**Robot vacuum and mop: product brief**

**Who and why**
- For households with hard floors, rugs and pets. They want floors vacuumed and mopped in one unattended run.

**Cleaning**
- Mop a strip at least 220 mm wide in one pass; sweep at least 10 mm beyond one flank.
- Fan suction at least 15 kPa.
- Hold 150 mL of dust and 60 mL of water.
- Lift everything wet at least 8 mm when crossing rugs.
- Hair must come out without tools.

**Getting about**
- Map rooms and steer in the dark.
- Pass under furniture 110 mm high; turn on the spot in a 400 mm gap (soft bristles may bend).
- Drive at 0.25 m/s or more; cross 15 mm door sills.
- Run 3.5 hours in quiet mode.
- At most 4 kg, so that anyone can carry it upstairs.

**Knocks**
- 150 N on the front, low down in the middle.
- 100 N rearward at the highest point, when it wedges under a sofa.

**Must fit our dock**
- The dock's hollow takes a round rear wall of 156 mm radius at the height of the charging plates.
- Two charging plates, centres 112 mm apart, 66 mm above the floor; 19 V, 1.2 A.
- Its suction mouth covers a 40 mm square, 42° to the right of straight back, centred 55 mm above the floor.
- An infrared beacon sits between the plates. The dock's washing tray will be made to suit the robot.

**Standards**
- Battery to IEC 62133-2.

**Business**
- 200,000 a year.
- Factory cost at most 120 dollars, without the dock.
- We mould and assemble small appliances. We have no paint shop, and final assembly is by hand with power screwdrivers.

---

**What the brief fixes first**

The dock sets a round rear wall of 156 mm radius at its plates. The wall leans 2.5°, so the body is a drum of 315 mm at its foot. The 400 mm gap allows 200 mm from the turning centre to anything stiff. I budget 3.2 kg, or 31 N. The hard cases are a carpet, a 15 mm sill, 150 N on the nose and 100 N on the highest point.

**Mopping 220 mm without filling the robot**

A single spinning pad 220 mm across could have its centre no more than 90 mm behind the axle. Its front edge would then lie 20 mm ahead of the axle, where the wheels and suction mouth belong. A dragged cloth fits, but does not scrub. Two counter-rotating pads of 130 mm, 126 mm apart, mop about 250 mm. Their piles brush each other, so no dry strip remains between them.

The pads fill the rear, so the caster goes in front. The drive wheels stand near the middle with the roller between them. The dust bin sits over and behind the roller and lifts out upward. The fan is at the back, the water tank at the left, and the battery across the front.

**Seeing in the dark under 110 mm**

A camera is cheaper but blind in the dark. A bought lidar works there. Its turret stands 16 mm above the 81 mm top and brings the height to 97 mm.

Three posts carry the turret's roof, each 3.6 by about 3.3 mm and 10 mm high. Under 100 N each takes about 33 N × 5 mm = 170 N mm. The two rear posts bend askew and see about 35 MPa. ABS yields near 40 MPa, so the cage is PC-ABS, near 55.

**Keeping the nose down**

Pads, fan and tank sit behind the axle, and the caster must stay loaded. A 100 mm bar of 16 mm square steel weighs 0.2 kg and sits 122 mm ahead of the axle. It moves the balance forward by 0.2 × (122 - 15) / 3.0 = 7 mm. I estimate the centre of mass 15 mm ahead of the axle, still to be tested. The mass limit leaves room for the bar.

**Wheels that follow the floor**

Each wheel hangs on a trailing arm pivoted 61 mm ahead, and can drop 27 mm. A brushed 370 motor drives three spur stages: 50/10 × 47/13 × 46/14 = 59:1.

- Speed: 85 rpm on a 68 mm wheel is 0.30 m/s.
- Carpet: a drag of 0.2 × 31 N asks 0.11 N m per wheel; 0.22 is available continuously.
- Sill: 12 N on a wheel × 28 mm of lever asks 0.34 N m; the peak is 0.8.

With the mops down, the pads carry about 8 N and the caster (31 × 15 + 8 × 98) / 114 = 11 N. That leaves 12 N for both wheels and the roller's skids. The arm springs are set at about 6.5 N per wheel. That is slightly more than this share, so they may have to be weakened after tests; too strong a spring lifts the pads. A ramp under the nose and two skids beside the caster raise the front over a sill.

**One gearbox, three jobs**

The cost aim rules out a special drive for each tool. The mops and the side brush each have a gearbox with the same case, motor and first gears, at 30:1, giving 0.12 N m at 200 rpm. A pad pressed with 3.8 N, at a friction of 0.6 and a mean radius of 44 mm, needs 0.10 N m. The wheels use the same motor size and pinion, so five drives share them. The fan is brushless: 60 W and 20 kPa justify it.

Each mop turns on a flat steel blade, 8.2 by 4.4 mm, that slides in its output gear. A spring presses the pad down, and a 12 mm lever on a small gear motor lifts it 9 mm. With the mop stopped, lifting takes at most about 6 N × 12 mm = 72 mN m, against 100 rated. A magnet holds each disc, so pads come off by hand.

**Hair, dust and the way out**

The roller runs at 1,300 rpm through 6.9:1, with 45 mN m, or 2.3 N at the vane tips. Its V-shaped vanes draw hair to the middle, where two combs strip it. The roller head floats on its own skids. Its guard unclips by hand and frees the roller. A screw in the side brush would hold its hair until a tool came, so the hub snaps on: a soft stud passes through the drive's hexagon and catches 0.3 mm over a ledge all round. An axle in closed holes would do the same at the caster, so the fork's cheeks are open below. Their lips stand 0.2 mm closer than the axle is thick, and a slit lets them give when a hand pulls out the wheel.

Air rises through a silicone bellows into the bin, passes the filter and fan, and leaves at the left. A chute leads from the bin to a hatch at the dock's suction mouth. A flap on the bin and the hatch both open under the dock's suction. The bin's well is about 133 × 40 × 47 mm. With the shelf in front, and less the filter and finger wells, it holds about 0.2 L.

**A bumper that feels and then stops**

Nine infrared sensors look through a dark window in the bumper. The bumper floats back 3 mm onto two switches. Then two stops land on the chassis's nose: 75 N on about 5.3 × 2 mm is 7 MPa. Between the stops the shell can bend about 1.5 mm before its heel lands too.

**Materials and tools**

At 200,000 a year the housings are injection moulded. ABS shrinks little, welds and bonds, and leaves a polished tool fit to sell without paint. Walls are mostly 1.6 to 2 mm with about 0.7° of draft. Gates can hide on edges, and slides form the openings in the shell's side. Gears are acetal, driven by nylon motor pinions, and the intermediate ones turn on steel pins. Most foam seals are die-cut, charging contacts are stamped brass, and mop spindles are cold headed.

**Power, leads and hoses**

A bought pack of eight 18650 cells gives 14.4 V × 5.2 Ah = 75 Wh. Over 3.5 hours that allows 21 W. The main board lies above the battery, with most of its sockets along the edge. Sockets on its top that accept the same plug share a pin-out, so a swapped lead does no harm. Leads run along both sides of the bin well. Silicone hoses of 3 mm bore join tank, pump and an outlet above each pad.

**Building and mending it**

Wheel, gearbox and roller modules are built first. Wheels, gearboxes, ducts, tank and fan drop onto the chassis from above, followed by the board, obstacle sensors and lidar. The shell closes over them with five screws from below, and the bumper hooks on. The roller head, battery and bottom cover go in from underneath. Power screwdrivers do most of this, but the caster's stem needs a press. Pulling off the side brush and unscrewing the cover's five screws frees the battery. Bin, filter, roller, side brush, caster wheel and pads need no tools.

**Check against the brief**

- Mopped strip: met, about 250 mm. Sweeping beyond the flank: met, 12 mm.
- Suction: met by the fan's 20 kPa rating; duct leakage to be tested.
- Dust: met, about 0.2 L. Water: met, about 70 mL.
- Wet parts lifted: met, 9 mm.
- Tool-free hair removal: met at the roller, the side brush and the caster's wheel; missed at the caster's swivel, whose stem is pressed in. Not shown at the drive wheels, whose hubs are screwed on: if tests let hair past the rings round their axles, they need a hand release. Before release it must be tested that a rug cannot pull the side brush off.
- Mapping and steering in the dark: the lidar needs no light; the software is to be tested.
- Height: met, 97 mm. Turning gap: met, 363 mm over the pads.
- Speed: met, 0.30 m/s.
- Sill: missed on friction alone, and still to be tested. Torque suffices, but a square edge taken head-on asks a grip of 28 / (34 - 15) = 1.5, where rubber gives about 1, and the raised pads will brush a 15 mm sill.
- Run time: open. A new pack gives 75 / 21 = 3.6 h, but 21 W is only an allowance: quiet mode's loads must be added up, and the pack enlarged if they exceed it. The margin is thin and shrinks with age; the 21 W is to be tested.
- Mass: 3.2 kg budgeted against 4 kg; the parts must still be weighed.
- 150 N and 100 N: stops hold by hand calculation, posts only without the notch at their roots; posts, bumper shell and deck to be tested.
- Dock: contacts (112 mm apart, 66 mm up), hatch (42°, 55 mm up) and receiver sit at the given places, but the hatch's leaf is too tall. Charging at 19 V, 1.2 A is to be tested.
- Battery standard: to be confirmed by the supplier's certificate.
- Cost: not costed; it must be added up against 120 dollars before release. Shared motors and gearboxes, brushed drives and unpainted ABS serve it.

Two weak spots remain. In a straight run the pads end 33 mm inside the flank, so the robot must swing its tail to mop along a wall. With the mops down, the wheels have little grip to spare, and their springs are at the limit of what the pads allow. Their pull on a wet floor must be worked out, and the pads' springs eased if it falls short.

Five changes come next. The model below has none of them yet, and all hold up its release:

1. Caster: hold the fork in the chassis by a snap fit that a hand can pull open. Its stem needs all 9 mm of its stiff bore, and only 2 mm are free above it, so the place and shape of the snap have still to be worked out.
2. Tyres: mould deeper blocks that hook the edge of a sill, and find their depth by trial; they may be louder on hard floors.
3. Mop discs: bevel the hubs, which hang 11 mm up when raised and can catch a 15 mm sill.
4. Turret: round the posts' sharp roots.
5. Hatch: trim its leaf, 40.7 mm high, to clear the dock's 40 mm mouth.

design.py (build123d, millimetres) builds the pieces and their assembly, and ends with product, the parts list, where each made piece names the folder of its shop programs. Its other words: bodies: what moves as one, the first standing still; joins: how the copies of a body hold; joints: a tree, each at 0 in the pose drawn; stops: copies that meet at the end of a range; couples: gears, screws, belts and cables; followers: pushed along until they touch; rolls: how it runs on the floor; springs: their two ends; cables: drawn only; order: each copy with the way it comes from, and how far; show: about six seconds of the product at work; along: threaded on before the wire is fixed; bends: pressed aside as the other moves; limbs: a latch, tab or flap that bends as part of its piece; yearly: how many are made in a year; spec: the ratings, loads, sizes and flows of such a product; turn: leaves its place by turning; drives: what moves each axis; tools: tool points with their payload. Part 1 of 4:

FILE: design.py
"""Round robot vacuum with two lifting mops. X is to its right, Y forward, Z up; angles count from +X."""

import math
from functools import cache

from build123d import *


def polar(r, angle, about=(0, 0)):
    return about[0] + r * math.cos(math.radians(angle)), about[1] + r * math.sin(math.radians(angle))


def both_sides(*points):
    return [(side * x, y) for x, y in points for side in SIDES]


SIDES = (1, -1)  # right, left
ORIGIN = (0, 0)

# Moulding and fastening
WALL, THIN, DRAFT, PIN_DRAFT, SHUT_OFF = 2, 1.6, 0.7, 0.55, 3.2
BOSS, PILOT, CLEAR = 6, 2.3, 3.2  # for 2.9 thread-forming screws
SMALL_BOSS, SMALL_PILOT, SMALL_CLEAR = 4.8, 1.7, 2.5  # for 2.2 thread-forming screws
FOOT_H = 9  # bosses that take a screw from below
HEX, HEX_SOCKET = 7, 7.15  # drive hexagons, across flats
GEAR_PIN, PIN_SEAT, PIN_HOLE, PIN_SLOT, GEAR_BORE = 2, 1.985, 2.03, 0.3, 2.1  # a pin is pushed into its blind seat, and a hole in the lid holds its other end
GRIP, PLAY = 0.08, 0.1  # other moulded seats are that much smaller than what is pressed into them, and moulded journals than their bushes
LEAD_IN, PEG_D, GATE_DIP = 0.3, 1.8, 0.5  # the chamfer at the mouth of a seat, the pegs that locate a piece on the floor, and the recess round a gate

# Body
BODY_R, SKIRT_Z, LEAN = 157.5, 28, 2.5  # the wall at its lower edge, and its lean
RIM_Z, RIM_ROUND, RIM_R = 82, 5, 141.6
DECK_UNDER, DECK, TOP = 77, 79, 81
PANEL_R, SEAM_Y, SEAM_R, SEAM_GAP = 141, 10.7, 309, 0.4
GROOVE_R, GROOVE_FROM, GROOVE_TO = 148.5, 213, 327  # finger groove behind the lid
BELLY, FLOOR, NOSE_R = 23, 25, 154
COVER_Z, COVER_T, COVER_TOP, COVER_R, COVER_Y = 10.5, 2.5, 20.4, NOSE_R + 1, 37
RAMP_R, SKID_X, SKID_Z = 134, 21, 4  # the nose rises from this radius, and two skids carry its slope on down to the caster
ROOF, TOWER_Z = 52, 60
TOWERS = [(24, -144.5), *both_sides((143, -31), (34, 112))]
COVER_SCREWS = [(-92, 79), (-88, 107), *both_sides((25, 107.5)), (62, 68)]
PANEL_SCREWS, PANEL_SEAT = [*both_sides((52, 122), (100, 86)), (38, 32), (-56, 30)], 72
LID_MAGNETS, LID_PEGS, MAGNET_D, MAGNET_H, MAGNET_Z = both_sides((55, -79)), both_sides((78, -5)), 6, 3, 75.4

# Turret and button
TURRET, TURRET_R, HEIGHT = (0, 55.5), 33, 97
SLOT_FROM, SLOT_TO, POST_W, POST_R, POST_ANGLES = 81.8, 92, 3.6, 32.6, (90, 210, 330)
CAGE_Z, CAGE_EARS = 75, both_sides((39.5, 0))
LIDAR_Z, LIDAR_EAR_Z, LIDAR_EARS, HEAD_R = 65, 68, both_sides((22, 42.7), (22, -42.7)), 28
DECK_PROPS = both_sides((15, 97.7), (15, 12.5))  # they carry a foot on the turret past the main board
BUTTON, BUTTON_D, KEY_TRAVEL = (0, 109), 18, 0.25
KEY_BOARD, KEY_BOARD_Z, KEY_SCREWS = (38, 17), 69.4, both_sides((15, 0))

# Fittings in the rear wall
REAR_Z, REAR_H, REAR_HALF = 66.3, 14.5, 28.2  # the panel's middle, height and half angle
WINDOW_W, WINDOW_H = 59, 9.5
CONTACT_AT, CONTACT_L, CONTACT_W, CONTACT_H, CONTACT_T, CONTACT_SUNK = 20.9, 28, 6, 3.8, 0.4, 2
HATCH_TURN, HATCH_W, HATCH_H, HATCH_Z, HATCH_ROUND, HATCH_SIDE_R = 42, 40, 41.5, 54.7, 12, 100
HATCH_ROOT, HATCH_SEAT, HATCH_SKIN = 12, 2, 1  # its hinge line, and the width and depth of the rebate in which it shuts
GRILLE_TURN, GRILLE_W, GRILLE_H, GRILLE_ROUND, GRILLE_PITCH = -48, 78, 39, 9, 4.4

# Bumper
STROKE, YAW, BUMPER_GAP, BUMPER_Y = 3, 0.45, 1.3, 2.2  # it floats: back by STROKE, and either end inward by YAW degrees about its nose
BUMPER_T, BUMPER_TOP, BUMPER_END, END_ROUND, SIDE_STROKE = 2.2, 78.5, -5.5, 1.6, 0.45  # a push on one flank also sets it back by SIDE_STROKE
VISOR_FROM, VISOR_TO, VISOR_END, SKIRT_CUT = 31.5, 73, 4.8, 76
TONGUE_Z = 20.6  # the flange that slides under the chassis
LUG_X, LUG_Y, LUG_T, LUG_L, LUG_TOP, LUG_PLAY = 51.5, 132.5, 3, 7, 29.8, 0.3
BUMPER_SPRING_D, BUMPER_SPRING_L = 5, 17.5
BUMPER_SWITCH_R, BUMPER_SWITCH_ANGLE = 147.8, 37.5  # at each shoulder
SWITCH_T, SWITCH_PINS, SWITCH_HINGE, SWITCH_SWING = 5.8, 3.25, (-5.4, 5.3), 10.5

# Sensors and fittings on the chassis
PSD_R, PSD_Z, PSD_ANGLES = 146, 61, [6 + 21 * k for k in range(9)]
INNER_R, INNER_WALLS = 153.3, [(51, 148, PSD_Z), (181, 189, TOWER_Z), (195, 206, TOWER_Z), (245, 276, 57), (283, 300, 57), (335, 345, TOWER_Z), (351, 359, TOWER_Z)]
CARRIER_POSTS, CARRIER_ON_HOOD = both_sides((14, 140)), (135.5, 26)
CLIFFS, CLIFF_TURNS, CLIFF_EAR, CLIFF_EAR_Z = both_sides((31, 139), (146.5, 14)), (90, -90, 0, 0), -12.5, 5  # the front pair looks down 21 ahead of the caster
CARPET, CARPET_D, SPEAKER, SPEAKER_D = (-68, 113), 14, (-104, 90), 20
WEIGHT_Y, WEIGHT_Z, WEIGHT_L, WEIGHT_W, WEIGHT_HOLES = 126, 38, 100, 16, both_sides((16, 0))
BATTERY, BATTERY_SIZE, BATTERY_LEAD = (-14.3, 81.8), (133, 37.5, 38.5), (-77, 72)
BOARD, BOARD_SIZE, BOARD_Z, BOARD_T = (2, 55.5), (148, 79), 58.4, 1.6
BOARD_SCREWS = [(-69, -34.5), (69, -34.5), (-69, 34.5), (46, 34.5), (-8, -34.5), (-8, 34.5)]  # from the board's middle
# Upright sockets on the main board, from its middle: x, y, turn, JST series, ways. The roller's hangs under the board, in a window of its bay
# On top of the board, sockets of the same series and ways have the same pin-out, so that a swapped lead does no harm
SOCKETS = {"dock": (-68, -22, 90, "XH", 2), "left wheel": (-68, -4, 90, "PH", 6), "left drop": (-68.5, 26.8, 90, "GH", 2), "left mop": (-59, -34, 0, "PH", 2),
           "pump": (-51, -34, 0, "PH", 2), "left lift": (-40, -34, 0, "GH", 6), "receiver": (-42, -25, 0, "GH", 4), "lidar": (-47.4, 7.5, 0, "GH", 5),
           "left side cliff": (-59.5, 35, 0, "GH", 3), "speaker": (-51, 35, 0, "SH", 2), "carpet": (-42.5, 35, 0, "PH", 3), "left front cliff": (-33.5, 35, 0, "GH", 3),
           "left bumper": (-58, 28.3, 0, "GH", 2), "key": (-16.5, 35, 0, "SH", 3), "obstacle": (6.2, 35, 0, "GH", 12), "right bumper": (28, 35, 0, "GH", 2),
           "right front cliff": (37, 35, 0, "GH", 3), "side brush": (55, 34.5, 0, "PH", 2), "right side cliff": (66, 35, 0, "GH", 3), "right drop": (68.5, 25, 90, "GH", 2),
           "right wheel": (68, 9, 90, "PH", 6), "fan": (68, -20, 90, "XH", 6), "right mop": (59, -27, 90, "PH", 2), "right lift": (52, -26, 90, "GH", 6), "roller": (-22, -13, 0, "XH", 2)}
PITCH, KEY_SOCKET = {"VH": 3.96, "XH": 2.5, "PH": 2, "GH": 1.25, "SH": 1}, (-7.8, -4.8)

# Motors: can diameter and length, boss, shaft diameter and length, screws from the middle, their thread
MOTOR_370 = (24.4, 30.8, 6.4, 2, 8, 8.5, 3)
MOTOR_385 = (27.7, 37.8, 10, 2.3, 12, 8, 2.5)
SHAFT_FLAT = 0.5  # depth of the flat on each motor's shaft

# Gear stages: module, teeth of the pinion, teeth of the wheel; from the motor to the output
SHIFT, BACKLASH = 0.35, 0.2
WHEEL_STAGES = [(0.5, 10, 50), (0.7, 13, 47), (0.8, 14, 46)]
SPIN_STAGES = [(0.5, 10, 52), (0.6, 10, 58)]
ROLLER_STAGES = [(0.7, 13, 47), (1, 12, 23)]


def lay_out(stages, directions, output_turn=0):
    """Centre and turn of each shaft of a train, from the output back to the motor, with the teeth in mesh."""
    shafts = [(ORIGIN, output_turn)]
    for (module, pinion, wheel), way in zip(stages[::-1], directions):
        centre, turned = shafts[-1]
        shafts.append((polar(module * (pinion + wheel) / 2, way, centre), way + 180 + (180 + (way - turned) * wheel) / pinion))
    return shafts


# Drive wheels. A wheel arm is drawn with x forward, y up and z outward, from the axle on the case's back
AXLE_Y, WHEEL_R, TYRE_W, RIM_BAND_R, ARM_X = 4, 34, 16, 29, 122
WHEEL_WAYS = (0, -15, 68)
WHEEL_SHAFTS = lay_out(WHEEL_STAGES, WHEEL_WAYS)
_, SLOW_AT, FAST_AT, WHEEL_MOTOR_AT = (centre for centre, _ in WHEEL_SHAFTS)
ARM_PIVOT, ROD_D, ROD_L, ARM_DROP = (61, -7), 4, 50, 26
ARM_LOBES = [(ORIGIN, 21.2), (FAST_AT, 15), (WHEEL_MOTOR_AT, 14.2)]
ARM_DOME = [(ORIGIN, 6.5), (SLOW_AT, 19.3), (FAST_AT, 7.5), (SLOW_AT, 19.3)]
ARM_SCREWS = [polar(22.3, 200), (36, -20), (36, 20)]
ARM_SPLIT, ARM_DEEP, SLEEVE_L, SLEEVE_R, PIN_FOOT = 8.6, 15.2, 26, 14.2, -1.9
ARM_HOOK, WHEEL_SPRING_X, WHEEL_SPRING_D, WHEEL_SPRING_L = (55, 28), 100, 6.5, 79
HOOD_X0, HOOD_LOW, HOOD_HIGH, HOOD_FEET = 85, 59.5, 72, [(89.6, -29), (130, -26), (121, 74.5)]
DROP_SWITCH, HOOK_PEG, HOOD_PEGS = (94.5, 29.5), 4, [(97, -32.8), (90.5, 71.2)]
PIVOT_Y, PIVOT_Z, ROD_END = AXLE_Y + ARM_PIVOT[0], WHEEL_R + ARM_PIVOT[1], 136

# Caster
CASTER, CASTER_R, CASTER_W, TRAIL, STEM_D, FORK_UNDER, FORK_TOP, STEM_TOP = (0, 124), 9.5, 14, 6, 4, 20.6, 26.6, 36
AXLE_D, AXLE_L = 3, 20

# Roller. Its gear case is drawn like a wheel arm
ROLLER_Y, ROLLER_R, ROLLER_X0, ROLLER_X1, ROLLER_CASE_X = 8, 19, -78, 60.4, 65
VANES, VANE_TWIST, VANE_R = 4, -40, ROLLER_R + 0.8  # the tips flex on the floor; the ends lead, and draw hair to the middle
CORE_AF, ARCH_R, ARCH_IN, MOUTH_Z, GUARD_Z, CAP_W, CAP_L = 12, 22.3, 20.5, 9, 6, 14, 7.5
ROLLER_WAY = 25
ROLLER_SHAFTS = lay_out(ROLLER_STAGES, (ROLLER_WAY, ROLLER_WAY))
_, ROLLER_GEAR_AT, ROLLER_MOTOR_AT = (centre for centre, _ in ROLLER_SHAFTS)
ROLLER_LOBES = [(ORIGIN, 14.4), (ROLLER_GEAR_AT, 19), (ROLLER_MOTOR_AT, 13.8), (ROLLER_GEAR_AT, 19)]
ROLLER_SCREWS, ROLLER_SPLIT = [(-12, 10.5), (4.5, 24), (34.5, -2.5)], 12.6
FLOAT_Y, FLOAT_Z, FLOAT_ARMS, TRUNNION_R = 54.5, 17.5, ((-58, -1), (12, 1)), 2.1
FLOAT_ANGLE, FLOAT_DIP = 6, 2.5  # the head rides on its skids, and can rise and sink by these angles
LATCHES, CATCH, CATCH_Z = (-45, 30), 1, 21
THROAT, THROAT_SIZE, CHIMNEY_Z = (-8, -6.5), (50, 11), 43
BAY_X, BAY_Y0, BAY_Y1 = 81.8, -17.8, 60

# Spur gearbox of the mops and the side brush. It is drawn from its output, on the chassis floor
SPIN_WAYS = (20, -60)
SPIN_SHAFTS = lay_out(SPIN_STAGES, SPIN_WAYS)
_, SPIN_GEAR_AT, SPIN_MOTOR_AT = (centre for centre, _ in SPIN_SHAFTS)
SPIN_LOBES = [(ORIGIN, 20.1), (SPIN_MOTOR_AT, 14.2), (SPIN_GEAR_AT, 15.7)]
SPIN_SCREWS = [polar(23, 65), polar(21.8, 185), polar(23.2, 313)]
SPIN_SPLIT, SPIN_TOP, BUSH_BORE, BUSH_D, BUSH_L, SPIGOT_D = 13.4, 15, 12, 16, 4, 19.2

# Mops, raised
MOPS, MOP_TURNS, PAD_R, DISC_R, LIFT, PAD_H, DISC_Z = both_sides((63, -94)), (200, 169), 65, 57, 9, 7.5, 20
PAD_LOOPS = 88  # in each row of the pile round a pad's edge
TAPE_T, WATER_R = 0.5, 34
SPINDLE_Z, BLADE_L, SPINDLE_L, SPINDLE_ROD = 15.5, 22.5, 48, 4
BLADE_W, BLADE_T = 8.2, 4.4  # the spindle is driven by a flat blade, whose long lever lets it slide under torque
HUB_TOP, FLANGE_R = 22.5, 13.2
LIFT_AT, LEVER_L, LEVER_TIP = (5.6, 20.2, 23), 12, 2
FOLLOW = 2  # travel left below the floor, so that the spring bears on the pad and not on its stop
LEVER_SWING, LEVER_DIP = (math.degrees(math.asin(height / LEVER_L)) for height in (LIFT, FOLLOW))
FLANGE_Z = FLOOR + LIFT_AT[2] + LIFT + LEVER_TIP
MOP_SPRING_D, MOP_SPRING_L = 6.4, 7.5

# Side brush
BRUSH, BRUSH_BOX_TURN, BRUSH_R, TUFT_ANGLE = (92, 93), 154, 82, 90
STUD_L, STUD_HOLE = 9, 4.1  # the hub's stud snaps through this hole in the foot of the brush gear
BRUSH_ARM, BRUSH_Z, BRUSH_SEAT, BRUSH_PRESS = 36, 6, 9.5, 4  # the bristles are set to reach BRUSH_PRESS below the floor, and are drawn as it bends them

# Air and water
BIN_X, BIN_Y0, BIN_STEP, BIN_Y1, BIN_SHELF, BIN_TOP, WELL_TOP = 68.5, -63.5, -19.9, 7, 56, 74, 73
BIN_LEAN, FOAM_T, SQUEEZED = math.tan(math.radians(1)), 3, 2  # foam gaskets, free and fitted
DOOR_Z, DOOR_T, DOOR_SEAL_T, BRIM, BARB_Z = 75.4, 1.8, 2, 1.4, 62
DOOR_X, DOOR_AXIS, KNUCKLE_R, KNUCKLE_W, THUMB = 54, (BIN_Y0 - 4.7, BIN_TOP), 2.6, 6, 6  # two hinges behind, two thumb latches in front
DOOR_SWING, LATCH_SWING = 100, 5.5
FILTER_SIZE, FILTER_Z, PORT_Y0, PORT_Y1, PORT_Z0, PORT_Z1 = (84, 10, 42), 28, -50.5, -32.5, 31, 47
FAN, FAN_Z, FAN_TURN, FAN_R, FAN_H = (-6, -114), 56, -15, 32, 18
OUTLET, OUTLET_SIZE, FAN_EARS, FAN_SOCKET = (-20, 12.4), (24, 11.2), [polar(36.5, -5), polar(36.5, 183)], 64
INTAKE_X, INTAKE_Y, INTAKE_TOP, PLENUM_TOP, INTAKE_FEET = 44, -64.7, 73, 54, [(21, -84), (-21, -84), (-6, -135)]
INTAKE_PEGS = both_sides((30, -78))
CHUTE_FEET, CHUTE_LOW, CHUTE_X, CHUTE_Y0, CHUTE_Y1 = [(88, -60), (127, -50)], 58, 69.7, -57, -26
CHUTE_TOP, CHUTE_SILL = DECK_UNDER - 0.4, 35
TANK_OUTLINE = [(-78, -35), (-137, -35), (-139, -52), (-126, -80), (-110, -80), (-110, -62.5), (-78, -62.5)]
TANK_TOP, TANK_FEET, TANK_PEG, TANK_OUTLET = DECK_UNDER - SQUEEZED - THIN, [(-103, -49), (-124, -56)], (-126, -43), (-118, -80, 30)
DISH, DISH_SIZE, FILLER, DRAIN, DRAIN_D = (-104, -48.7), (44, 18), (-117, -48.7), (-90, -48.7), 7.8  # what is spilt in the dish drains through the tank, onto the mop
BARB_D, HOSE_D, HOSE_BORE, HOSE_BEND = 3.4, 4.5, 3, 10
PUMP, PUMP_TURN, PUMP_EARS = (-50, -134), -20, both_sides((18.5, 0))
NOZZLES = [polar(WATER_R, angle, mop) for mop, angle in zip(MOPS, (270, 320))]


def wall_r(z):
    """Outside radius of the leaning side wall."""
    return BODY_R - (z - SKIRT_Z) * math.tan(math.radians(LEAN))


def moved(points, to, angle=0):
    """Points of a unit, in the frame in which it stands at `to`, turned by `angle`."""
    return [polar(math.hypot(x, y), math.degrees(math.atan2(y, x)) + angle, to) for x, y in points]


GEARBOXES = [*zip(MOPS, MOP_TURNS), (BRUSH, BRUSH_BOX_TURN)]
FLOOR_SCREWS = [*both_sides(*HOOD_FEET), *[p for at, angle in GEARBOXES for p in moved(SPIN_SCREWS, at, angle)], *INTAKE_FEET, *CHUTE_FEET, *TANK_FEET]
FLOOR_PEGS = [*both_sides(*HOOD_PEGS), *INTAKE_PEGS, TANK_PEG]


# Sketches

def poly(*corners, r=0):
    """A polygon; a corner's third number, or else r, is its radius."""
    with BuildSketch() as outline:
        with BuildLine():
            Polyline(*[c[:2] for c in corners], close=True)
        make_face()
        for c in corners:
            if radius := c[2] if len(c) > 2 else r:
                fillet(outline.vertices().sort_by_distance((c[0], c[1], 0))[0], radius)
    return outline.sketch


def rect(x0, x1, y0, y1, r=0):
    with BuildSketch() as outline:
        with Locations(((x0 + x1) / 2, (y0 + y1) / 2)):
            RectangleRounded(abs(x1 - x0), abs(y1 - y0), r) if r else Rectangle(abs(x1 - x0), abs(y1 - y0))
    return outline.sketch


def rects(width, height, *points, r=0):
    return [rect(x - width / 2, x + width / 2, y - height / 2, y + height / 2, r) for x, y in points]


def discs(d, *points):
    with BuildSketch() as outline:
        with Locations(*points or [ORIGIN]):
            Circle(d / 2)
    return outline.sketch


def ring(outside, inside, at=ORIGIN):
    return discs(outside, at) - discs(inside, at)


def hexagon(flats):
    with BuildSketch() as outline:
        RegularPolygon(flats / 2, 6, major_radius=False)
    return outline.sketch


def blade_outline(gap=0):
    return rects(BLADE_W + 2 * gap, BLADE_T + 2 * gap, ORIGIN)[0]


def d_shaft(d):
    return discs(d) & rect(-d, d, -d, d / 2 - SHAFT_FLAT)


def slot(length, width, at=ORIGIN):
    with BuildSketch() as outline:
        with Locations(at):
            SlotOverall(length, width)
    return outline.sketch


def hull(lobes, inset=0):
    """The outline of a band round circles (centre, radius) that are listed anticlockwise."""
    pairs = list(zip(lobes, lobes[1:] + lobes[:1]))
    normals = [math.degrees(math.atan2(b[1] - a[1], b[0] - a[0]) - math.acos((ra - rb) / math.dist(a, b))) for (a, ra), (b, rb) in pairs]
    with BuildSketch() as outline:
        with BuildLine():
            for ((a, ra), (b, rb)), before, after in zip(pairs, normals[-1:] + normals, normals):
                CenterArc(a, ra - inset, before, (after - before) % 360)
                Line(polar(ra - inset, after, a), polar(rb - inset, after, b))
        make_face()
    return outline.sketch


def round_about(outline, count, first=0):
    return [Rot(0, 0, first + 360 * k / count) * outline for k in range(count)]


def teeth(module, count, shift):
    """An involute gear of 20 degrees with a tooth on +X. The wheel of a pair gives the backlash."""
    pressure, pitch = math.radians(20), module * count / 2
    base, root, tip = pitch * math.cos(pressure), pitch - (1.25 - shift) * module, pitch + (0.95 + shift) * module
    thick = math.pi / 2 + 2 * shift * math.tan(pressure) - BACKLASH * (shift < 0)

    def half(r):
        rolled = math.acos(min(base / r, 1))
        return math.degrees(thick / count + math.tan(pressure) - pressure - math.tan(rolled) + rolled)

    flank = [root, (root + tip) / 2, tip]
    edges = []
    for angle in (360 * k / count for k in range(count)):
        up, down = [polar(r, angle - half(r)) for r in flank], [polar(r, angle + half(r)) for r in flank[::-1]]
        edges += [Edge.make_three_point_arc(*up), Edge.make_line(up[-1], down[0]), Edge.make_three_point_arc(*down), Edge.make_line(down[-1], polar(root, angle + 360 / count - half(root)))]
    return Face(Wire(edges))


# Features: each adds to, or cuts from, the part that is being built

def drafted(outlines, z0, z1, draft=DRAFT):
    """The solids that outlines give from z0 to z1, narrowing away from z0."""
    solids = []
    for face in (f for outline in (outlines if isinstance(outlines, list) else [outlines]) for f in outline.faces()):
        solid = Solid.extrude(Pos(0, 0, z0) * face, (0, 0, z1 - z0))
        flanks = [f for f in solid.faces() if abs(f.normal_at().Z) < 0.5]
        solids.append(solid.draft(flanks, Plane((0, 0, z0), z_dir=(0, 0, z1 - z0)), draft) if draft else solid)
    return solids


def pad(outlines, z0, z1, draft=DRAFT):
    add(drafted(outlines, z0, z1, draft))


def pocket(outlines, z0, z1, draft=DRAFT):
    add(drafted(outlines, z0, z1, draft), mode=Mode.SUBTRACT)


def holes(d, points, z0, z1):
    """Cored holes that open at z0; deep ones have draft."""
    pocket(discs(d, *points), z0, z1, PIN_DRAFT if abs(z1 - z0) > 4 else 0)


def lead_in(d, points, z, way):
    """A chamfer at the mouth of holes that run from z upward (1) or downward (-1)."""
    pocket(discs(d + 2 * LEAD_IN, *points), z, z + way * 1.5 * LEAD_IN, 45)


def pin_holes(d, points, z0, z1):
    holes(d, points, z0, z1)
    lead_in(d, points, z0, 1 if z1 > z0 else -1)


def pegs(*points):
    pad(discs(PEG_D, *points), FLOOR, FLOOR - 1.2, 0)
    pad(discs(PEG_D, *points), FLOOR - 1.2, BELLY + 0.2, 30)


def turn(*profile, start=0, arc=360, at=ORIGIN, mode=Mode.ADD):
    """Revolves a profile of (r, z) corners about an upright axis."""
    return revolve(Pos(*at) * Rot(90, 0, 0) * Rot(0, start, 0) * poly(*profile), Axis((*at, 0), (0, 0, 1)), arc, mode=mode)


def across(outline, x0, x1):
    """A prism along X whose outline is drawn in (y, z)."""
    return [Solid.extrude(Plane.YZ.offset(x0) * face, (x1 - x0, 0, 0)) for face in outline.faces()]


def ribs_across(outline, z0, z1, *spans):
    """Drafted ribs with that outline, each between two values of X; they narrow away from z0."""
    return [across(outline, x0 - 1, x1 + 1)[0] & drafted(rect(x0, x1, -200, 200), z0, z1, PIN_DRAFT)[0] for x0, x1 in map(sorted, spans)]


def rearward(outline, y0, y1):
    """A prism along Y whose outline is drawn in (x, z)."""
    return [Solid.extrude(Plane.XZ.offset(-y0) * face, (0, y1 - y0, 0)) for face in outline.faces()]


@cache
def wall_band(outer, inner):
    """The layer between two depths under the side wall's face."""
    with BuildPart() as band:
        turn((wall_r(20) - outer, 20), (wall_r(HEIGHT) - outer, HEIGHT), (wall_r(HEIGHT) - inner, HEIGHT), (wall_r(20) - inner, 20))
    return band.part.solid()


def wall_patch(outline, outer, inner):
    """The part of such a layer that lies behind an outline in (x, z), seen from the rear."""
    return [s for prism in rearward(outline, -90, -260) for s in (prism & wall_band(outer, inner)).solids()]


def gear_wheel(stage, z0, z1, hub):
    """The wheel of a stage; its web is cored out from the z1 side."""
    module, _, count = stage
    pad(teeth(module, count, -SHIFT), z0, z1, 0)
    pocket(ring(module * (count - 3.2) - 3, hub), z1, z0 + (1.8 if z1 > z0 else -1.8), 2)


def gear_pinion(stage, z0, z1):
    pad(teeth(stage[0], stage[1], SHIFT), z0, z1, 0)


def gear_bore(z0, z1):
    """A running bore, from a polished core pin without draft."""
    pocket(discs(GEAR_BORE), z0, z1, 0)


# The skin

HATCH_PLACE, GRILLE_PLACE = Rot(0, 0, HATCH_TURN), Rot(0, 0, GRILLE_TURN)


def rear_opening(side, gap=0):
    """One half of the rear panel's outline, as a prism along the slide that forms it."""
    angle = HATCH_TURN if side > 0 else GRILLE_TURN
    end = wall_r(REAR_Z) * math.sin(math.radians(side * REAR_HALF - angle)) - side * gap
    prism = Rot(0, 0, angle) * rearward(slot(90, REAR_H - 2 * gap, (end - side * 45, REAR_Z)), -90, -260)[0]
    return (prism & drafted(rect(0, side * 260, -100, -300), 0, HEIGHT, 0)[0]).solid()


def hatch_outline(gap=0):
    """A square with bowed sides and round corners."""
    with BuildSketch() as outline:
        add(rects(2 * HATCH_W, 2 * HATCH_H, (0, HATCH_Z)))
        for way in SIDES:
            for centre in ((way * (HATCH_SIDE_R - HATCH_W / 2), HATCH_Z), (0, HATCH_Z + way * (HATCH_SIDE_R - HATCH_H / 2))):
                add(Pos(*centre) * Rot(0, 0, 45) * discs(2 * (HATCH_SIDE_R - gap)), mode=Mode.INTERSECT)
        fillet(outline.vertices(), HATCH_ROUND - gap)
    return outline.sketch


def hatch_port(gap=0):
    """The opening inside the hatch's rebate."""
    half = HATCH_H / 2 - HATCH_SEAT - gap
    return rect(HATCH_SEAT + gap - HATCH_W / 2, HATCH_ROOT - gap, HATCH_Z - half, HATCH_Z + half, HATCH_ROUND - HATCH_SEAT - gap)


def hatch_opening():
    return [HATCH_PLACE * room for room in (*wall_patch(hatch_outline(), -110, HATCH_SKIN), *wall_patch(hatch_port(), HATCH_SKIN, WALL + 0.6))]


def grille_outline(gap=0):
    return rects(GRILLE_W - 2 * gap, GRILLE_H - 2 * gap, (0, HATCH_Z), r=GRILLE_ROUND - gap)[0]


def bumper_recess():
    """Where the skirt gives way to the bumper."""
    return drafted(rect(-220, 220, -2.1, 220), 0, SKIRT_CUT, SHUT_OFF)[0]


def turret_opening():
    return discs(2 * TURRET_R + 0.6, TURRET) + slot(2 * CAGE_EARS[0][0] + 8, 8, TURRET)


def latch_outlines(half, out, start=-1):
    """A rectangle at each latch of the bin's door, reaching `out` beyond the bin's rim."""
    return [rect(x - half, x + half, BIN_Y1 + start, BIN_Y1 + out) for x in (DOOR_X, -DOOR_X)]


def door_rooms(half):
    """Where the door's latches and hinges stand out from the bin."""
    return [*latch_outlines(half, THUMB + 0.6), *[rect(x - half - 1, x + half + 1, BIN_Y0 + 1, DOOR_AXIS[0] - KNUCKLE_R - 1.3) for x in (DOOR_X, -DOOR_X)]]


def dish_outline(grow=0):
    length, width = (size + 2 * grow for size in DISH_SIZE)
    return rects(length, width, ORIGIN, r=width / 2 - 0.5)[0]


def make_top_shell():
    with BuildPart() as shell:
        turn((0, DECK), (RIM_R - 0.2, DECK), (RIM_R, RIM_Z, 0.8), (wall_r(RIM_Z), RIM_Z, RIM_ROUND), (BODY_R, SKIRT_Z), (BODY_R - WALL, SKIRT_Z),
             (wall_r(RIM_Z - WALL) - WALL, RIM_Z - WALL, RIM_ROUND - WALL), (RIM_R + WALL, RIM_Z - WALL), (RIM_R + WALL - 0.2, DECK_UNDER), (0, DECK_UNDER))
        add(bumper_recess(), mode=Mode.SUBTRACT)
        pad(discs(BOSS + 0.2, *TOWERS), RIM_Z - 1.5, TOWER_Z)
        pocket(discs(2 * RIM_R - 0.4), DECK, RIM_Z, 0)
        # finger groove
        turn((RIM_R, DECK_UNDER), (GROOVE_R, DECK_UNDER), (GROOVE_R + 2.4, TOP - 0.5), (RIM_R, TOP - 0.5), start=GROOVE_FROM - 1, arc=GROOVE_TO - GROOVE_FROM + 2)
        groove = turn((PANEL_R - 2, DECK), (GROOVE_R - 1.5, DECK, 2), (GROOVE_R + 1, RIM_Z + 1), (PANEL_R - 2, RIM_Z + 1), start=170, arc=200, mode=Mode.PRIVATE)
        ends = drafted(poly(polar(130, GROOVE_FROM - 6), polar(165, GROOVE_FROM + 7), (-100, -200), (100, -200), polar(165, GROOVE_TO - 7), polar(130, GROOVE_TO + 6)), RIM_Z + 2, DECK - 1, 30)[0]
        add(groove & ends, mode=Mode.SUBTRACT)
        # openings of the hatch, the grille and the rear panel
        add([*hatch_opening(), GRILLE_PLACE * wall_patch(grille_outline(), -1, 3)[0]], mode=Mode.SUBTRACT)
        add([rear_opening(side) & wall_band(-1, 3) for side in SIDES], mode=Mode.SUBTRACT)
        # under the deck
        pad(discs(2 * TURRET_R + 4, TURRET), DECK_UNDER, CAGE_Z - THIN)  # the ledge on which the cage's ring stands
        pad(discs(9, *PANEL_SCREWS), DECK_UNDER, PANEL_SEAT - THIN)
        pad(discs(12.4, *LID_MAGNETS), DECK_UNDER, MAGNET_Z - MAGNET_H - 1.2)
        pad(rects(14, 11, *moved(CAGE_EARS, TURRET), r=3), DECK_UNDER, CAGE_Z - THIN)
        pad(discs(SMALL_BOSS, *moved(CAGE_EARS, TURRET)), CAGE_Z - THIN, CAGE_Z - 6.5)
        pocket(turret_opening(), DECK, CAGE_Z)
        pocket(discs(2 * HEAD_R + 4.4, TURRET), CAGE_Z, CAGE_Z - WALL, 0)
        pocket([rect(-BIN_X - 2, BIN_X + 2, BIN_Y0 - 2, BIN_Y1 + 2, 4) + door_rooms(7), discs(BUTTON_D + 5.2, BUTTON), Pos(*DISH) * dish_outline(), discs(4.3, *LID_PEGS)], DECK, DECK_UNDER, 0)
        holes(SMALL_BOSS + 0.5, PANEL_SCREWS, DECK, PANEL_SEAT)
        holes(SMALL_CLEAR, PANEL_SCREWS, PANEL_SEAT, PANEL_SEAT - THIN)
        pocket(discs(9.2, *LID_MAGNETS), DECK, MAGNET_Z, 2)
        holes(MAGNET_D + 0.1, LID_MAGNETS, MAGNET_Z, MAGNET_Z - MAGNET_H)
        holes(PILOT, TOWERS, TOWER_Z, DECK_UNDER - 1)
        holes(SMALL_PILOT, moved(CAGE_EARS, TURRET), CAGE_Z, CAGE_Z - 5.5)
    return shell.part


def top_plate(keep):
    """The round top, ahead of the seam or behind it."""
    turn((0, DECK), (PANEL_R, DECK), (PANEL_R, TOP, 1.2), (0, TOP))
    gap = SEAM_GAP if keep == Mode.SUBTRACT else -SEAM_GAP
    add(drafted(discs(2 * SEAM_R + gap, (0, SEAM_Y + SEAM_R)), DECK - 1, TOP + 1, 0), mode=keep)


def make_front_panel():
    with BuildPart() as panel:
        top_plate(Mode.INTERSECT)
        pocket([discs(2 * TURRET_R + 0.6, TURRET), discs(BUTTON_D + 0.6, BUTTON)], TOP, DECK, 0)
        pad(discs(SMALL_BOSS, *PANEL_SCREWS), DECK, PANEL_SEAT)
        holes(SMALL_PILOT, PANEL_SCREWS, PANEL_SEAT, DECK)
    return panel.part


def nail_grooves():
    """Under the lid's rear edge."""
    return drafted([ring(2 * PANEL_R, 2 * PANEL_R - 7) & rect(side * 12, side * 48, -100, -160) for side in SIDES], DECK, DECK + 0.7, 0)


def make_lid():
    with BuildPart() as lid:
        top_plate(Mode.SUBTRACT)
        pad([discs(8.6, *LID_MAGNETS), discs(3.9, *LID_PEGS)], DECK, MAGNET_Z, 2)
        pad(rects(1.2, 20, *both_sides((50, -30))), DECK, DOOR_Z + DOOR_T + 0.2, 0)  # ribs that keep the bin down
        add(nail_grooves(), mode=Mode.SUBTRACT)
        holes(MAGNET_D + 0.1, LID_MAGNETS, MAGNET_Z, MAGNET_Z + MAGNET_H)
        holes(1.6, LID_PEGS, MAGNET_Z, DECK)
    return lid.part


def cage_room(mode=Mode.PRIVATE):
    """The hollow in which the lidar's head turns."""
    return turn((0, CAGE_Z), (HEAD_R + 1.6, CAGE_Z), (HEAD_R + 0.9, HEIGHT - 2.4), (0, HEIGHT - 2.4), mode=mode)


def make_turret_cage():
    with BuildPart() as cage:
        turn((0, HEIGHT - 0.4), (TURRET_R - 3.4, HEIGHT - 0.4), (TURRET_R - 3, HEIGHT), (TURRET_R - 0.1, HEIGHT, 2.2), (TURRET_R, SLOT_TO + 0.8), (HEAD_R, SLOT_TO - 0.4), (0, SLOT_TO - 0.4))
        turn((HEAD_R, CAGE_Z), (TURRET_R, CAGE_Z), (TURRET_R, SLOT_FROM - 0.3, 0.8), (HEAD_R, SLOT_FROM + 0.2))
        pad(round_about(rect(HEAD_R + 0.5, POST_R, -POST_W / 2, POST_W / 2), 3, POST_ANGLES[0]), SLOT_FROM - 1, SLOT_TO + 1, 0)
        cage_room(Mode.SUBTRACT)
        ear = poly((TURRET_R - 1, -3.6), (CAGE_EARS[0][0] + 3.4, -3.3, 2.5), (CAGE_EARS[0][0] + 3.4, 3.3, 2.5), (TURRET_R - 1, 3.6))
        pad(round_about(ear, 2), CAGE_Z, CAGE_Z + WALL, 0)
        holes(SMALL_CLEAR, CAGE_EARS, CAGE_Z, CAGE_Z + WALL)
    return cage.part


def make_button():
    r, socket = BUTTON_D / 2, KEY_BOARD_Z + BOARD_T + 5
    with BuildPart() as button:
        turn((0, TOP), (r - 0.1, TOP, 0.5), (r, DECK - 0.5), (r + 1.5, DECK - 0.5), (r + 1.5, DECK - 1.7), (r - 1.4, DECK - 1.7), (r - 1.5, TOP - THIN), (3, TOP - THIN),
             (2.9, socket - 1), (1.725, socket - 1), (1.725, socket), (1.1, socket), (1, TOP - THIN), (0, TOP - THIN))
    return button.part


def make_rear_panel():
    with BuildPart() as panel:
        add([rear_opening(side, 0.04) & wall_band(0.5, WALL) for side in SIDES])
        add(wall_patch(slot(2 * wall_r(REAR_Z) * math.sin(math.radians(REAR_HALF)) - 1, REAR_H - 0.7, (0, REAR_Z)), 0, 0.5))
        x0, x1 = (wall_r(REAR_Z) * math.sin(math.radians(CONTACT_AT + way * 5.9)) for way in (-1, 1))
        for outline in (slot(WINDOW_W, WINDOW_H, (0, REAR_Z)), *(slot(x1 - x0, CONTACT_W + 3, (side * (x0 + x1) / 2, REAR_Z)) for side in SIDES)):
            add(rearward(outline, -100, -170), mode=Mode.SUBTRACT)
    return panel.part


RECEIVER_Y = -149.5  # seat of the docking receiver


def make_rear_window():
    with BuildPart() as window:
        add(wall_patch(slot(WINDOW_W - 0.2, WINDOW_H - 0.2, (0, REAR_Z)), 0.2, WALL))
        add(wall_patch(slot(WINDOW_W + 4, WINDOW_H + 3, (0, REAR_Z)), WALL, WALL + 1.2))
        for rib in rects(2, 8, *both_sides((18, 0))):
            add(rearward(Pos(0, REAR_Z) * rib, RECEIVER_Y, -152.2))
    return window.part


def contact_place(side):
    """Frame of a charging contact: z outward, on the back of its flange."""
    return Rot(0, 0, side * CONTACT_AT) * Pos(0, CONTACT_SUNK - wall_r(REAR_Z), REAR_Z) * Rot(90 - LEAN, 0, 0)


def contact_dome(inset):
    """Outside of the drawn contact, or with the sheet's thickness as inset its inside."""
    with BuildPart() as dome:
        pad(rects(CONTACT_L + 8, CONTACT_W + 8, ORIGIN), -2, CONTACT_T - inset, 0)
        pad(slot(CONTACT_L - 2 * inset, CONTACT_W - 2 * inset), -1, CONTACT_H - inset, 0)
        fillet(dome.edges().group_by(Axis.Z)[-1], 2.2 - inset)
        fillet([e for e in dome.edges().group_by(Axis.Z)[2] if abs(e.center().X) < CONTACT_L / 2 + 1 and abs(e.center().Y) < CONTACT_W], 0.4 + inset)
    return dome.part


def make_contact(trim=0):
    with BuildPart() as contact:
        add(contact_dome(0))
        add(contact_dome(CONTACT_T), mode=Mode.SUBTRACT)
        add(drafted(slot(CONTACT_L + 1.2 + trim, CONTACT_W + 1.2 + trim), -1, CONTACT_H + 1, 0), mode=Mode.INTERSECT)
    return contact.part


HOLDER_BACK, TRIM = -2, 0.2  # the press leaves the flange that much larger


def make_contact_holder():
    with BuildPart() as holder:
        pad(slot(CONTACT_L + 5, CONTACT_W + 6), HOLDER_BACK, 1, 0)
        add(contact_place(1).inverse() * wall_band(-3, WALL), mode=Mode.SUBTRACT)
        pad(slot(CONTACT_L + 3, CONTACT_W + 2.9), -1, 1.4, 0)
        pocket(slot(CONTACT_L + 0.8, CONTACT_W + 0.8), HOLDER_BACK, 0.1, 0)
        add(contact_dome(0.1) & drafted(slot(CONTACT_L + 0.8, CONTACT_W + 0.8), 0, 2, 0)[0], mode=Mode.SUBTRACT)
        add(make_contact(TRIM), mode=Mode.SUBTRACT)
    return holder.part


def make_hatch():
    with BuildPart() as hatch:
        add(wall_patch(hatch_outline(0.4), 0, HATCH_SKIN))  # bonded in the rebate beyond HATCH_ROOT, where the skin is its spring hinge
        add(wall_patch(hatch_port(1), HATCH_SKIN, WALL))
    return hatch.part


def make_grille():
    rise = GRILLE_PITCH * math.sin(math.radians(60))
    spots = [((k + row % 2 / 2) * GRILLE_PITCH, HATCH_Z + row * rise) for row in range(-4, 5) for k in range(-9, 9)]
    field, middle = grille_outline(3).face(), grille_outline(6).face()
    with BuildPart() as grille:
        add(wall_patch(grille_outline(0.3), 0, WALL))
        add(wall_patch(grille_outline(-1.8) - grille_outline(1.6), WALL, WALL + 1.2))
        vents = discs(3, *[p for p in spots if middle.is_inside(p)]) + discs(1.8, *[p for p in spots if field.is_inside(p) and not middle.is_inside(p)])
        add(rearward(vents, -140, -165), mode=Mode.SUBTRACT)
    return grille.part


def bumper_r(z):
    """Inside radius of the bumper, about its own centre."""
    return wall_r(z) + BUMPER_GAP


BUMPER_LOW, BUMPER_FLARE, HEEL_R, FLANGE_IN, STOP_R = 26, 2.5, 157.6, 150, NOSE_R + STROKE - BUMPER_Y
BUMPER_RAMP = [(BUMPER_END, BUMPER_LOW + 1.6), (11, BUMPER_LOW), (23, TONGUE_Z - 1)]
BUMPER_SHOULDER = [(46, BUMPER_TOP + 0.1), (BUMPER_END, BUMPER_TOP - 0.8)]


def round_front(*profile):
    """Sweeps a profile round the front half; its ends run on straight, and so have draft."""
    turn(*profile, start=BUMPER_FLARE, arc=180 - 2 * BUMPER_FLARE)
    for angle, way in ((BUMPER_FLARE, 1), (180 - BUMPER_FLARE, -1)):
        section = Rot(0, 0, angle) * Rot(90, 0, 0) * poly(*profile).face()
        add(Solid.extrude(section, (*polar(15, angle - way * 90), 0)))


def end_rounds():
    """What the round on the outer edge of each end takes away; it leans with the wall."""
    x = (bumper_r(TONGUE_Z) + BUMPER_T) / math.cos(math.radians(BUMPER_FLARE)) - (BUMPER_END + END_ROUND) * math.tan(math.radians(BUMPER_FLARE)) + 0.01
    corner = rect(x - END_ROUND, x + 1, BUMPER_END - 1, BUMPER_END + END_ROUND) - discs(2 * END_ROUND, (x - END_ROUND, BUMPER_END + END_ROUND - 0.01))
    right = Solid.extrude(Pos(0, 0, TONGUE_Z) * corner.face(), (wall_r(RIM_Z) - wall_r(TONGUE_Z), 0, RIM_Z - TONGUE_Z))
    return [right, right.mirror(Plane.YZ)]

def make_bumper():
    top, low, tongue, visor_from = BUMPER_TOP, BUMPER_LOW, BELLY - 0.2, math.degrees(VISOR_END / BODY_R)
    with BuildPart() as bumper:
        round_front((bumper_r(top), top), (bumper_r(top) + BUMPER_T, top, 1.8), (bumper_r(low) + BUMPER_T, low, 3), (HEEL_R, TONGUE_Z), (FLANGE_IN, TONGUE_Z + 0.55), (FLANGE_IN, tongue - 0.45),
                    (HEEL_R - 1.4, tongue), (bumper_r(low + 0.6), low + 0.6))
        side_view = poly((*BUMPER_RAMP[0], 4), *BUMPER_RAMP[1:], (170, TONGUE_Z - 1), (170, top + 0.1), BUMPER_SHOULDER[0], (*BUMPER_SHOULDER[1], 4))
        add(across(side_view, -170, 170), mode=Mode.INTERSECT)
        add(end_rounds(), mode=Mode.SUBTRACT)
        turn((bumper_r(VISOR_FROM) - 1, VISOR_FROM + 0.3), (bumper_r(VISOR_FROM) + 3, VISOR_FROM - 0.9), (bumper_r(VISOR_TO) + 3, VISOR_TO + 0.9), (bumper_r(VISOR_TO) - 1, VISOR_TO - 0.3),
             start=visor_from, arc=180 - 2 * visor_from, mode=Mode.SUBTRACT)
        # sliding tongue, the stops that land on the chassis's nose, and the lugs whose ramps push the springs back as the bumper goes up
        turn((147, TONGUE_Z), (HEEL_R, TONGUE_Z), (HEEL_R - 1.4, tongue), (147, tongue), start=58, arc=64)
        stops = turn((STOP_R, tongue), (HEEL_R - 1.4, tongue), (bumper_r(low) + 0.5, low + 0.6), (bumper_r(low) + 0.5, LUG_TOP + 0.1), (STOP_R, LUG_TOP), start=58, arc=64, mode=Mode.PRIVATE)
        add([stops & drafted(poly((x - 2.6, 140), (x + 2.6, 140), (x + 3, 160), (x - 3, 160)), tongue, top, 0)[0] for x in (LUG_X, -LUG_X)])
        back, spans = LUG_Y - BUMPER_Y, [(x - LUG_T / 2, x + LUG_T / 2) for x in (LUG_X, -LUG_X)]
        pad([rect(x0 - 1, x1 + 1, back, 141) for x0, x1 in spans], TONGUE_Z, tongue, 0)
        lug = poly((back, tongue), (back + LUG_L, tongue), (back + LUG_L - 0.08, LUG_TOP - 0.8), (back + LUG_L - 0.7, LUG_TOP), (back + 0.9, LUG_TOP), (back + 0.07, LUG_TOP - 1.1))
        add(ribs_across(lug, tongue, LUG_TOP + 1, *spans))
    return bumper.part


WINDOW_LOW, WINDOW_HIGH = VISOR_FROM - 1.5, VISOR_TO + 2.5


def window_ends():
    """The window's ends lean, behind the bumper's frame."""
    return drafted(rect(-170, 170, STROKE - BUMPER_Y, 170), WINDOW_LOW - 1, WINDOW_HIGH + 1, SHUT_OFF)


def make_bumper_window():
    low, high = WINDOW_LOW, WINDOW_HIGH
    with BuildPart() as window:
        turn((bumper_r(low), low), (bumper_r(high), high), (bumper_r(high) - BUMPER_T, high), (bumper_r(low) - BUMPER_T, low), arc=180)
        add(window_ends(), mode=Mode.INTERSECT)
        face = bumper_r(high) - BUMPER_T - 0.15  # two pads that the switches' levers bear on
        pad([Rot(0, 0, 90 - side * (90 - BUMPER_SWITCH_ANGLE + 2.6)) * rect(face, face + 1.5, -5, 5) for side in SIDES], high, PSD_Z + 1, PIN_DRAFT)
    return window.part



def sleeve_stop_y():
    """Edge of the floor on which a wheel arm's motor sleeve lands at full drop."""
    (y, z), = moved([(WHEEL_MOTOR_AT[0] - ARM_PIVOT[0], WHEEL_MOTOR_AT[1] - ARM_PIVOT[1])], (PIVOT_Y, PIVOT_Z), ARM_DROP)
    return y - math.sqrt(SLEEVE_R**2 - (z - FLOOR) ** 2)


def wheel_opening(side):
    corners = [(103.5, -32), (122.5, -32), (122.5, -21.5), (138.2, -21.5), (138.2, 57.5), (133, 57.5), (133, 69.6), (95.5, 69.6), (95.5, 60), (HOOD_X0, 60), (HOOD_X0, sleeve_stop_y()), (103.5, sleeve_stop_y())]
    return poly(*[(side * x, y) for x, y in corners])


def rod_eye_room(side):
    return drafted(rect(side * 90.7, side * 95.8, PIVOT_Y - ROD_D / 2 - 0.32, PIVOT_Y + ROD_D / 2 + 0.32), BELLY, PIVOT_Z + ROD_D / 2 + 0.1, SHUT_OFF)[0]


def end_cap_room():
    return drafted(rect(-95, -BAY_X + 1.5, ROLLER_Y - 11, ROLLER_Y + 11), BELLY, 35, SHUT_OFF)[0]


def switch_place(side, at, z, turned=0):
    """A microswitch lies on its side, and the left one is turned over."""
    return Pos(side * at[0], at[1], z) * Rot(0, 0, side * turned) * (Pos() if side > 0 else Pos(0, 0, SWITCH_T) * Rot(0, 180, 0))


BUMPER_SWITCHES = [switch_place(side, polar(BUMPER_SWITCH_R, BUMPER_SWITCH_ANGLE), PSD_Z + THIN, BUMPER_SWITCH_ANGLE - 90) for side in SIDES]
DROP_SWITCHES = [switch_place(side, DROP_SWITCH, FLOOR) for side in SIDES]


def switch_pins(places):
    return discs(1.9, *[tuple((place * Pos(way * SWITCH_PINS, 0)).position)[:2] for place in places for way in SIDES])


FAN_POSTS = moved(FAN_EARS, FAN, FAN_TURN)
WEIGHT_POSTS = moved(WEIGHT_HOLES, (0, WEIGHT_Y))
KEY_POSTS, LIDAR_POSTS = moved(KEY_SCREWS, BUTTON), moved(LIDAR_EARS, TURRET)
CLIFF_PLACES = [Pos(*at) * Rot(0, 0, turned) for at, turned in zip(CLIFFS, CLIFF_TURNS)]
CLIFF_SCREWS = [polar(CLIFF_EAR, turned + 90, at) for at, turned in zip(CLIFFS, CLIFF_TURNS)]


def chute_floor(inset):
    """The ramp in the emptying chute, which rises to the sill of the hatch; with an inset, the hollow under it."""
    foot, top = FLOOR - 1.1 * inset, CHUTE_SILL - inset
    with BuildSketch() as plan:
        add(poly(*CHUTE_RUN[4:6], *CHUTE_HALL[2:], (CHUTE_HALL[0][0] + 0.6, CHUTE_HALL[0][1]), *CHUTE_RUN[7:9]))
        offset(amount=-0.2 - inset, kind=Kind.INTERSECTION)
        add(discs(2 * (wall_r(CHUTE_SILL) - CHUTE_SKIN - THIN - inset)), mode=Mode.INTERSECT)
    slope = across(poly((-60, foot - 1), (-60, foot), (-82, top), (-160, top), (-160, foot - 1)), 60, 160)[0]
    return drafted(plan.sketch, FLOOR - inset, CHUTE_SILL + 1)[0] & slope


def chute_sill():
    sill = drafted(HATCH_PLACE * rect(CHUTE_MOUTH[0] + 0.15, CHUTE_MOUTH[1] - 0.15, -148, -160), FLOOR, CHUTE_SILL)[0]
    return sill & wall_band(CHUTE_SKIN, CHUTE_SKIN + THIN + 0.8)


def make_chassis():
    length, width, _ = BATTERY_SIZE
    with BuildPart() as chassis:
        # floor and rim
        pad(discs(2 * NOSE_R), BELLY, FLOOR, 0)
        turn((150, BELLY), (BODY_R - 1.2, BELLY), (BODY_R - 0.2, SKIRT_Z), (BODY_R - 2.2, SKIRT_Z), (BODY_R - 2.3, FLOOR), (150, FLOOR), start=180, arc=180)
        # inner wall: it carries the obstacle sensors in front, and its lugs centre the shell behind
        for start, end, top in INNER_WALLS:
            pad(Rot(0, 0, start) * (ring(2 * INNER_R, 2 * INNER_R - 4.4) & poly(ORIGIN, (400, 0), polar(400, end - start))), FLOOR, top, PIN_DRAFT)
        pad([Rot(0, 0, angle) * rect(INNER_R - 1, BODY_R - 2.15, -0.7, 0.7) for angle in (185, 201, 250, 270, 290, 339, 355)], FLOOR, SKIRT_Z + 3)
        pad([Rot(0, 0, 270 + side * 13.2) * rect(INNER_R - 4.5, wall_r(REAR_Z) - WALL + 0.15, -1, 1) for side in SIDES], FLOOR, REAR_Z + 4.5, PIN_DRAFT)  # they back the rear panel against the dock's push
        pad([*[rect(x - 0.7, x + 0.7, y, 151.5) for x, y in (*WEIGHT_POSTS, (0, 102))], *rects(32, 1.4, (0, WEIGHT_Y)), *rects(1.4, 8, *both_sides((34, 106)))], FLOOR, STEM_TOP - 1)
        pad([rect(side * 8 - 0.8, side * 8 + 0.8, WEIGHT_Y + way * (WEIGHT_W / 2 + 0.1), end) for side in SIDES for way, end in ((1, 152), (-1, 102))], FLOOR, WEIGHT_Z + 9, PIN_DRAFT)  # cheeks of the counterweight
        # roller bay, battery pocket and bin well
        pad([rect(-BAY_X - WALL, BAY_X + WALL, BAY_Y0 - WALL, BAY_Y1 + WALL, 3), rect(-BAY_X - WALL, BATTERY[0] + length / 2 + 3, 50, BATTERY[1] + width / 2 + 3, 3)], FLOOR, ROOF + WALL)
        pad(rect(-BIN_X - 2.5, BIN_X + 2.5, BIN_Y0 - 2.5, BIN_Y1 + 3, 6), FLOOR, WELL_TOP)
        pocket(rect(-BIN_X - 0.6, BIN_X + 0.6, BIN_Y0 - 0.6, BIN_Y1 + 0.9, 4), WELL_TOP, ROOF + WALL)
        pocket(rect(-BIN_X - 0.6, BIN_X + 0.6, BIN_Y0 - 0.6, BIN_STEP + 0.6, 4), WELL_TOP, FLOOR)
        pocket([rect(-INTAKE_X - 1, INTAKE_X + 1, BIN_Y0 - 5, BIN_Y0 + 3), rect(BIN_X - 3, BIN_X + 5, CHUTE_Y0 - 0.9, CHUTE_Y1 + 0.9)], WELL_TOP, FLOOR)
        pocket(door_rooms(6.6), WELL_TOP, BARB_Z - 4)
        # sills under the two gaskets, and ribs that hold the bin against them
        pad(rect(-INTAKE_X + 3.15, INTAKE_X - 3.15, INTAKE_Y - WALL, INTAKE_Y), FLOOR, FLOOR + 5, 1)
        pad(rect(CHUTE_X, CHUTE_X + WALL, CHUTE_Y0 + WALL + 0.15, CHUTE_Y1 - WALL - 0.15), FLOOR, FLOOR + 3.6)
        low, high = ((BIN_TOP - z) * BIN_LEAN - 0.1 for z in (FLOOR, ROOF + WALL))
        pad([rect(side * 45 - 1.2, side * 45 + 1.2, BIN_STEP - low, BIN_STEP + 1.5) for side in SIDES], FLOOR, ROOF, 1)
        pad([rect(-BIN_X - 2, -BIN_X + low, y - 1.2, y + 1.2) for y in (CHUTE_Y0 + 4, CHUTE_Y1 - 4)], FLOOR, CHUTE_LOW, 1)
        pad([rect(side * 36 - 1, side * 36 + 1, BIN_Y1 - high, BIN_Y1 + 2) for side in SIDES], ROOF + WALL, WELL_TOP - 3, 1)
        pocket([rect(-BAY_X, BAY_X, BAY_Y0, BAY_Y1, 1.5), *rects(length + 1.7, width + 1.7, BATTERY, r=1.5)], BELLY, ROOF)
        add(end_cap_room(), mode=Mode.SUBTRACT)
        pocket([throat_outline(FOLD_OUT + 0.4), *rects(6.5, 13, BATTERY_LEAD, r=2), *rects(11, 9, *moved([SOCKETS["roller"][:2]], BOARD), r=1)], ROOF + WALL, ROOF, 0)
        pocket(rects(8.2, 16.2, BATTERY_LEAD, r=1), ROOF, ROOF + 1, 0)
        # forks for the roller housing's trunnions
        forks = [x + way * 3.1 for x, way in FLOAT_ARMS]
        pad([rect(x - 1.1, x + 1.1, FLOAT_Y - 5.2, BAY_Y1 + 0.5) for x in forks], ROOF, FLOAT_Z - TRUNNION_R + 0.2, PIN_DRAFT)
        pocket(rects(4, 2 * TRUNNION_R + 0.3, *[(x, FLOAT_Y) for x in forks]), FLOAT_Z - TRUNNION_R + 0.2, FLOAT_Z + TRUNNION_R + 0.1)
        # wheel openings, and the eyes and end stops of the pivot rods
        pad([rect(side * 83, side * 85.7, PIVOT_Y - 2, PIVOT_Y + 2) for side in SIDES], FLOOR, PIVOT_Z + 2)
        pad([rect(side * 91.3, side * 95.2, PIVOT_Y - 3.7, PIVOT_Y + 3.7) for side in SIDES], FLOOR, PIVOT_Z + 3.7)
        pocket([wheel_opening(side) for side in SIDES], FLOOR, BELLY, 0)
        add([rod_eye_room(side) for side in SIDES], mode=Mode.SUBTRACT)
        # towers, posts and bosses
        pad(discs(9.6, *TOWERS), FLOOR, TOWER_Z + 1)
        holes(6.8, TOWERS, BELLY, TOWER_Z - WALL)
        holes(BOSS + 0.1, TOWERS, TOWER_Z + 1, TOWER_Z)
        holes(CLEAR, TOWERS, TOWER_Z, TOWER_Z - WALL)
        for points, top, pilot in ((FAN_POSTS, FAN_Z, PILOT), (CARRIER_POSTS, PSD_Z, SMALL_PILOT), (WEIGHT_POSTS, WEIGHT_Z, PILOT), (KEY_POSTS, KEY_BOARD_Z, SMALL_PILOT)):
            pad(discs(7, *points), FLOOR, top)
            holes(3.8, points, BELLY, top - 10)
            holes(pilot, points, top, top - 10)
        pad(discs(BOSS, *COVER_SCREWS), FLOOR, BELLY + FOOT_H + 1)
        holes(PILOT, COVER_SCREWS, BELLY, BELLY + FOOT_H)
        small = [*CLIFF_SCREWS, *moved(PUMP_EARS, PUMP, PUMP_TURN)]
        pad(discs(SMALL_BOSS, *small), FLOOR, FLOOR + CLIFF_EAR_Z)
        holes(SMALL_PILOT, small, FLOOR + CLIFF_EAR_Z, FLOOR - 0.8)
        pad(discs(SMALL_BOSS + 0.4, *moved(BOARD_SCREWS, BOARD)), ROOF + WALL, BOARD_Z)
        holes(SMALL_PILOT, moved(BOARD_SCREWS, BOARD), BOARD_Z, ROOF + 1)
        pad([discs(SMALL_BOSS, *LIDAR_POSTS), *[rect(x - 0.6, x + 0.6, BIN_Y1 + 2, y) for x, y in (*LIDAR_POSTS[2:], *DECK_PROPS[2:])]], ROOF + WALL, LIDAR_EAR_Z - THIN)
        holes(SMALL_PILOT, LIDAR_POSTS, LIDAR_EAR_Z - THIN, LIDAR_EAR_Z - 9)
        pad([*rects(6, THIN, *DECK_PROPS), *[rect(x - 0.8, x + 0.8, y - 2.4, y + 2.4) for x, y in DECK_PROPS]], ROOF + WALL, DECK_UNDER - 0.1, PIN_DRAFT)
        # floor of the emptying chute
        add([chute_floor(0), chute_sill()])
        add(chute_floor(WALL), mode=Mode.SUBTRACT)
        # caster bearing
        pad(discs(12, CASTER), FLOOR, FORK_TOP + WALL)
        pad(discs(8, CASTER), FORK_TOP + WALL, STEM_TOP)
        holes(8.8, [CASTER], BELLY, FORK_TOP)
        pocket(discs(STEM_D - 0.02, CASTER), FORK_TOP, STEM_TOP, PIN_DRAFT / 10)
        # cradles whose lips keep the bumper's springs squeezed until the lugs come; switches, speaker, carpet sensor and water nozzles
        seat = LUG_Y - BUMPER_SPRING_L
        cradles = [rect(x - 4.2, x + 4.2, seat - THIN, LUG_Y + 1.9) - rect(x - 2.6, x + 2.6, seat, LUG_Y + 0.3) - rect(x - LUG_T / 2 - 0.3, x + LUG_T / 2 + 0.3, LUG_Y, LUG_Y + 3) for x in (LUG_X, -LUG_X)]
        pad([*cradles, ring(CARPET_D + 3, CARPET_D + 0.1, CARPET)], FLOOR, FLOOR + 6)
        pocket([rect(x - 2.1, x + 2.1, seat, LUG_Y + 0.3) for x in (LUG_X, -LUG_X)], FLOOR, FLOOR - 1, 0)
        pad(ring(SPEAKER_D + 3, SPEAKER_D + 0.2, SPEAKER), FLOOR, FLOOR + 2.5, 0)
        pad(switch_pins(DROP_SWITCHES), FLOOR, FLOOR + 4, 0)
        pad(discs(BARB_D, *NOZZLES), FLOOR, FLOOR + 6)
        holes(1.4, NOZZLES, FLOOR + 6, BELLY)
        # holes through the floor
        pocket([discs(CLEAR, *FLOOR_SCREWS), discs(SPIGOT_D + 0.2, *[at for at, _ in GEARBOXES]), discs(CARPET_D + 0.1, CARPET), discs(SPEAKER_D - 4, SPEAKER),
                *[place * rects(7.2, 15.2, ORIGIN, r=1)[0] for place in CLIFF_PLACES], discs(PEG_D + 0.15, *FLOOR_PEGS), discs(DRAIN_D + 0.15, DRAIN),
                *[rect(x - LUG_T / 2 - LUG_PLAY, x + LUG_T / 2 + LUG_PLAY, LUG_Y - STROKE - 0.5, LUG_Y + LUG_L) for x in (LUG_X, -LUG_X)]], FLOOR, BELLY, 0)
    return chassis.part
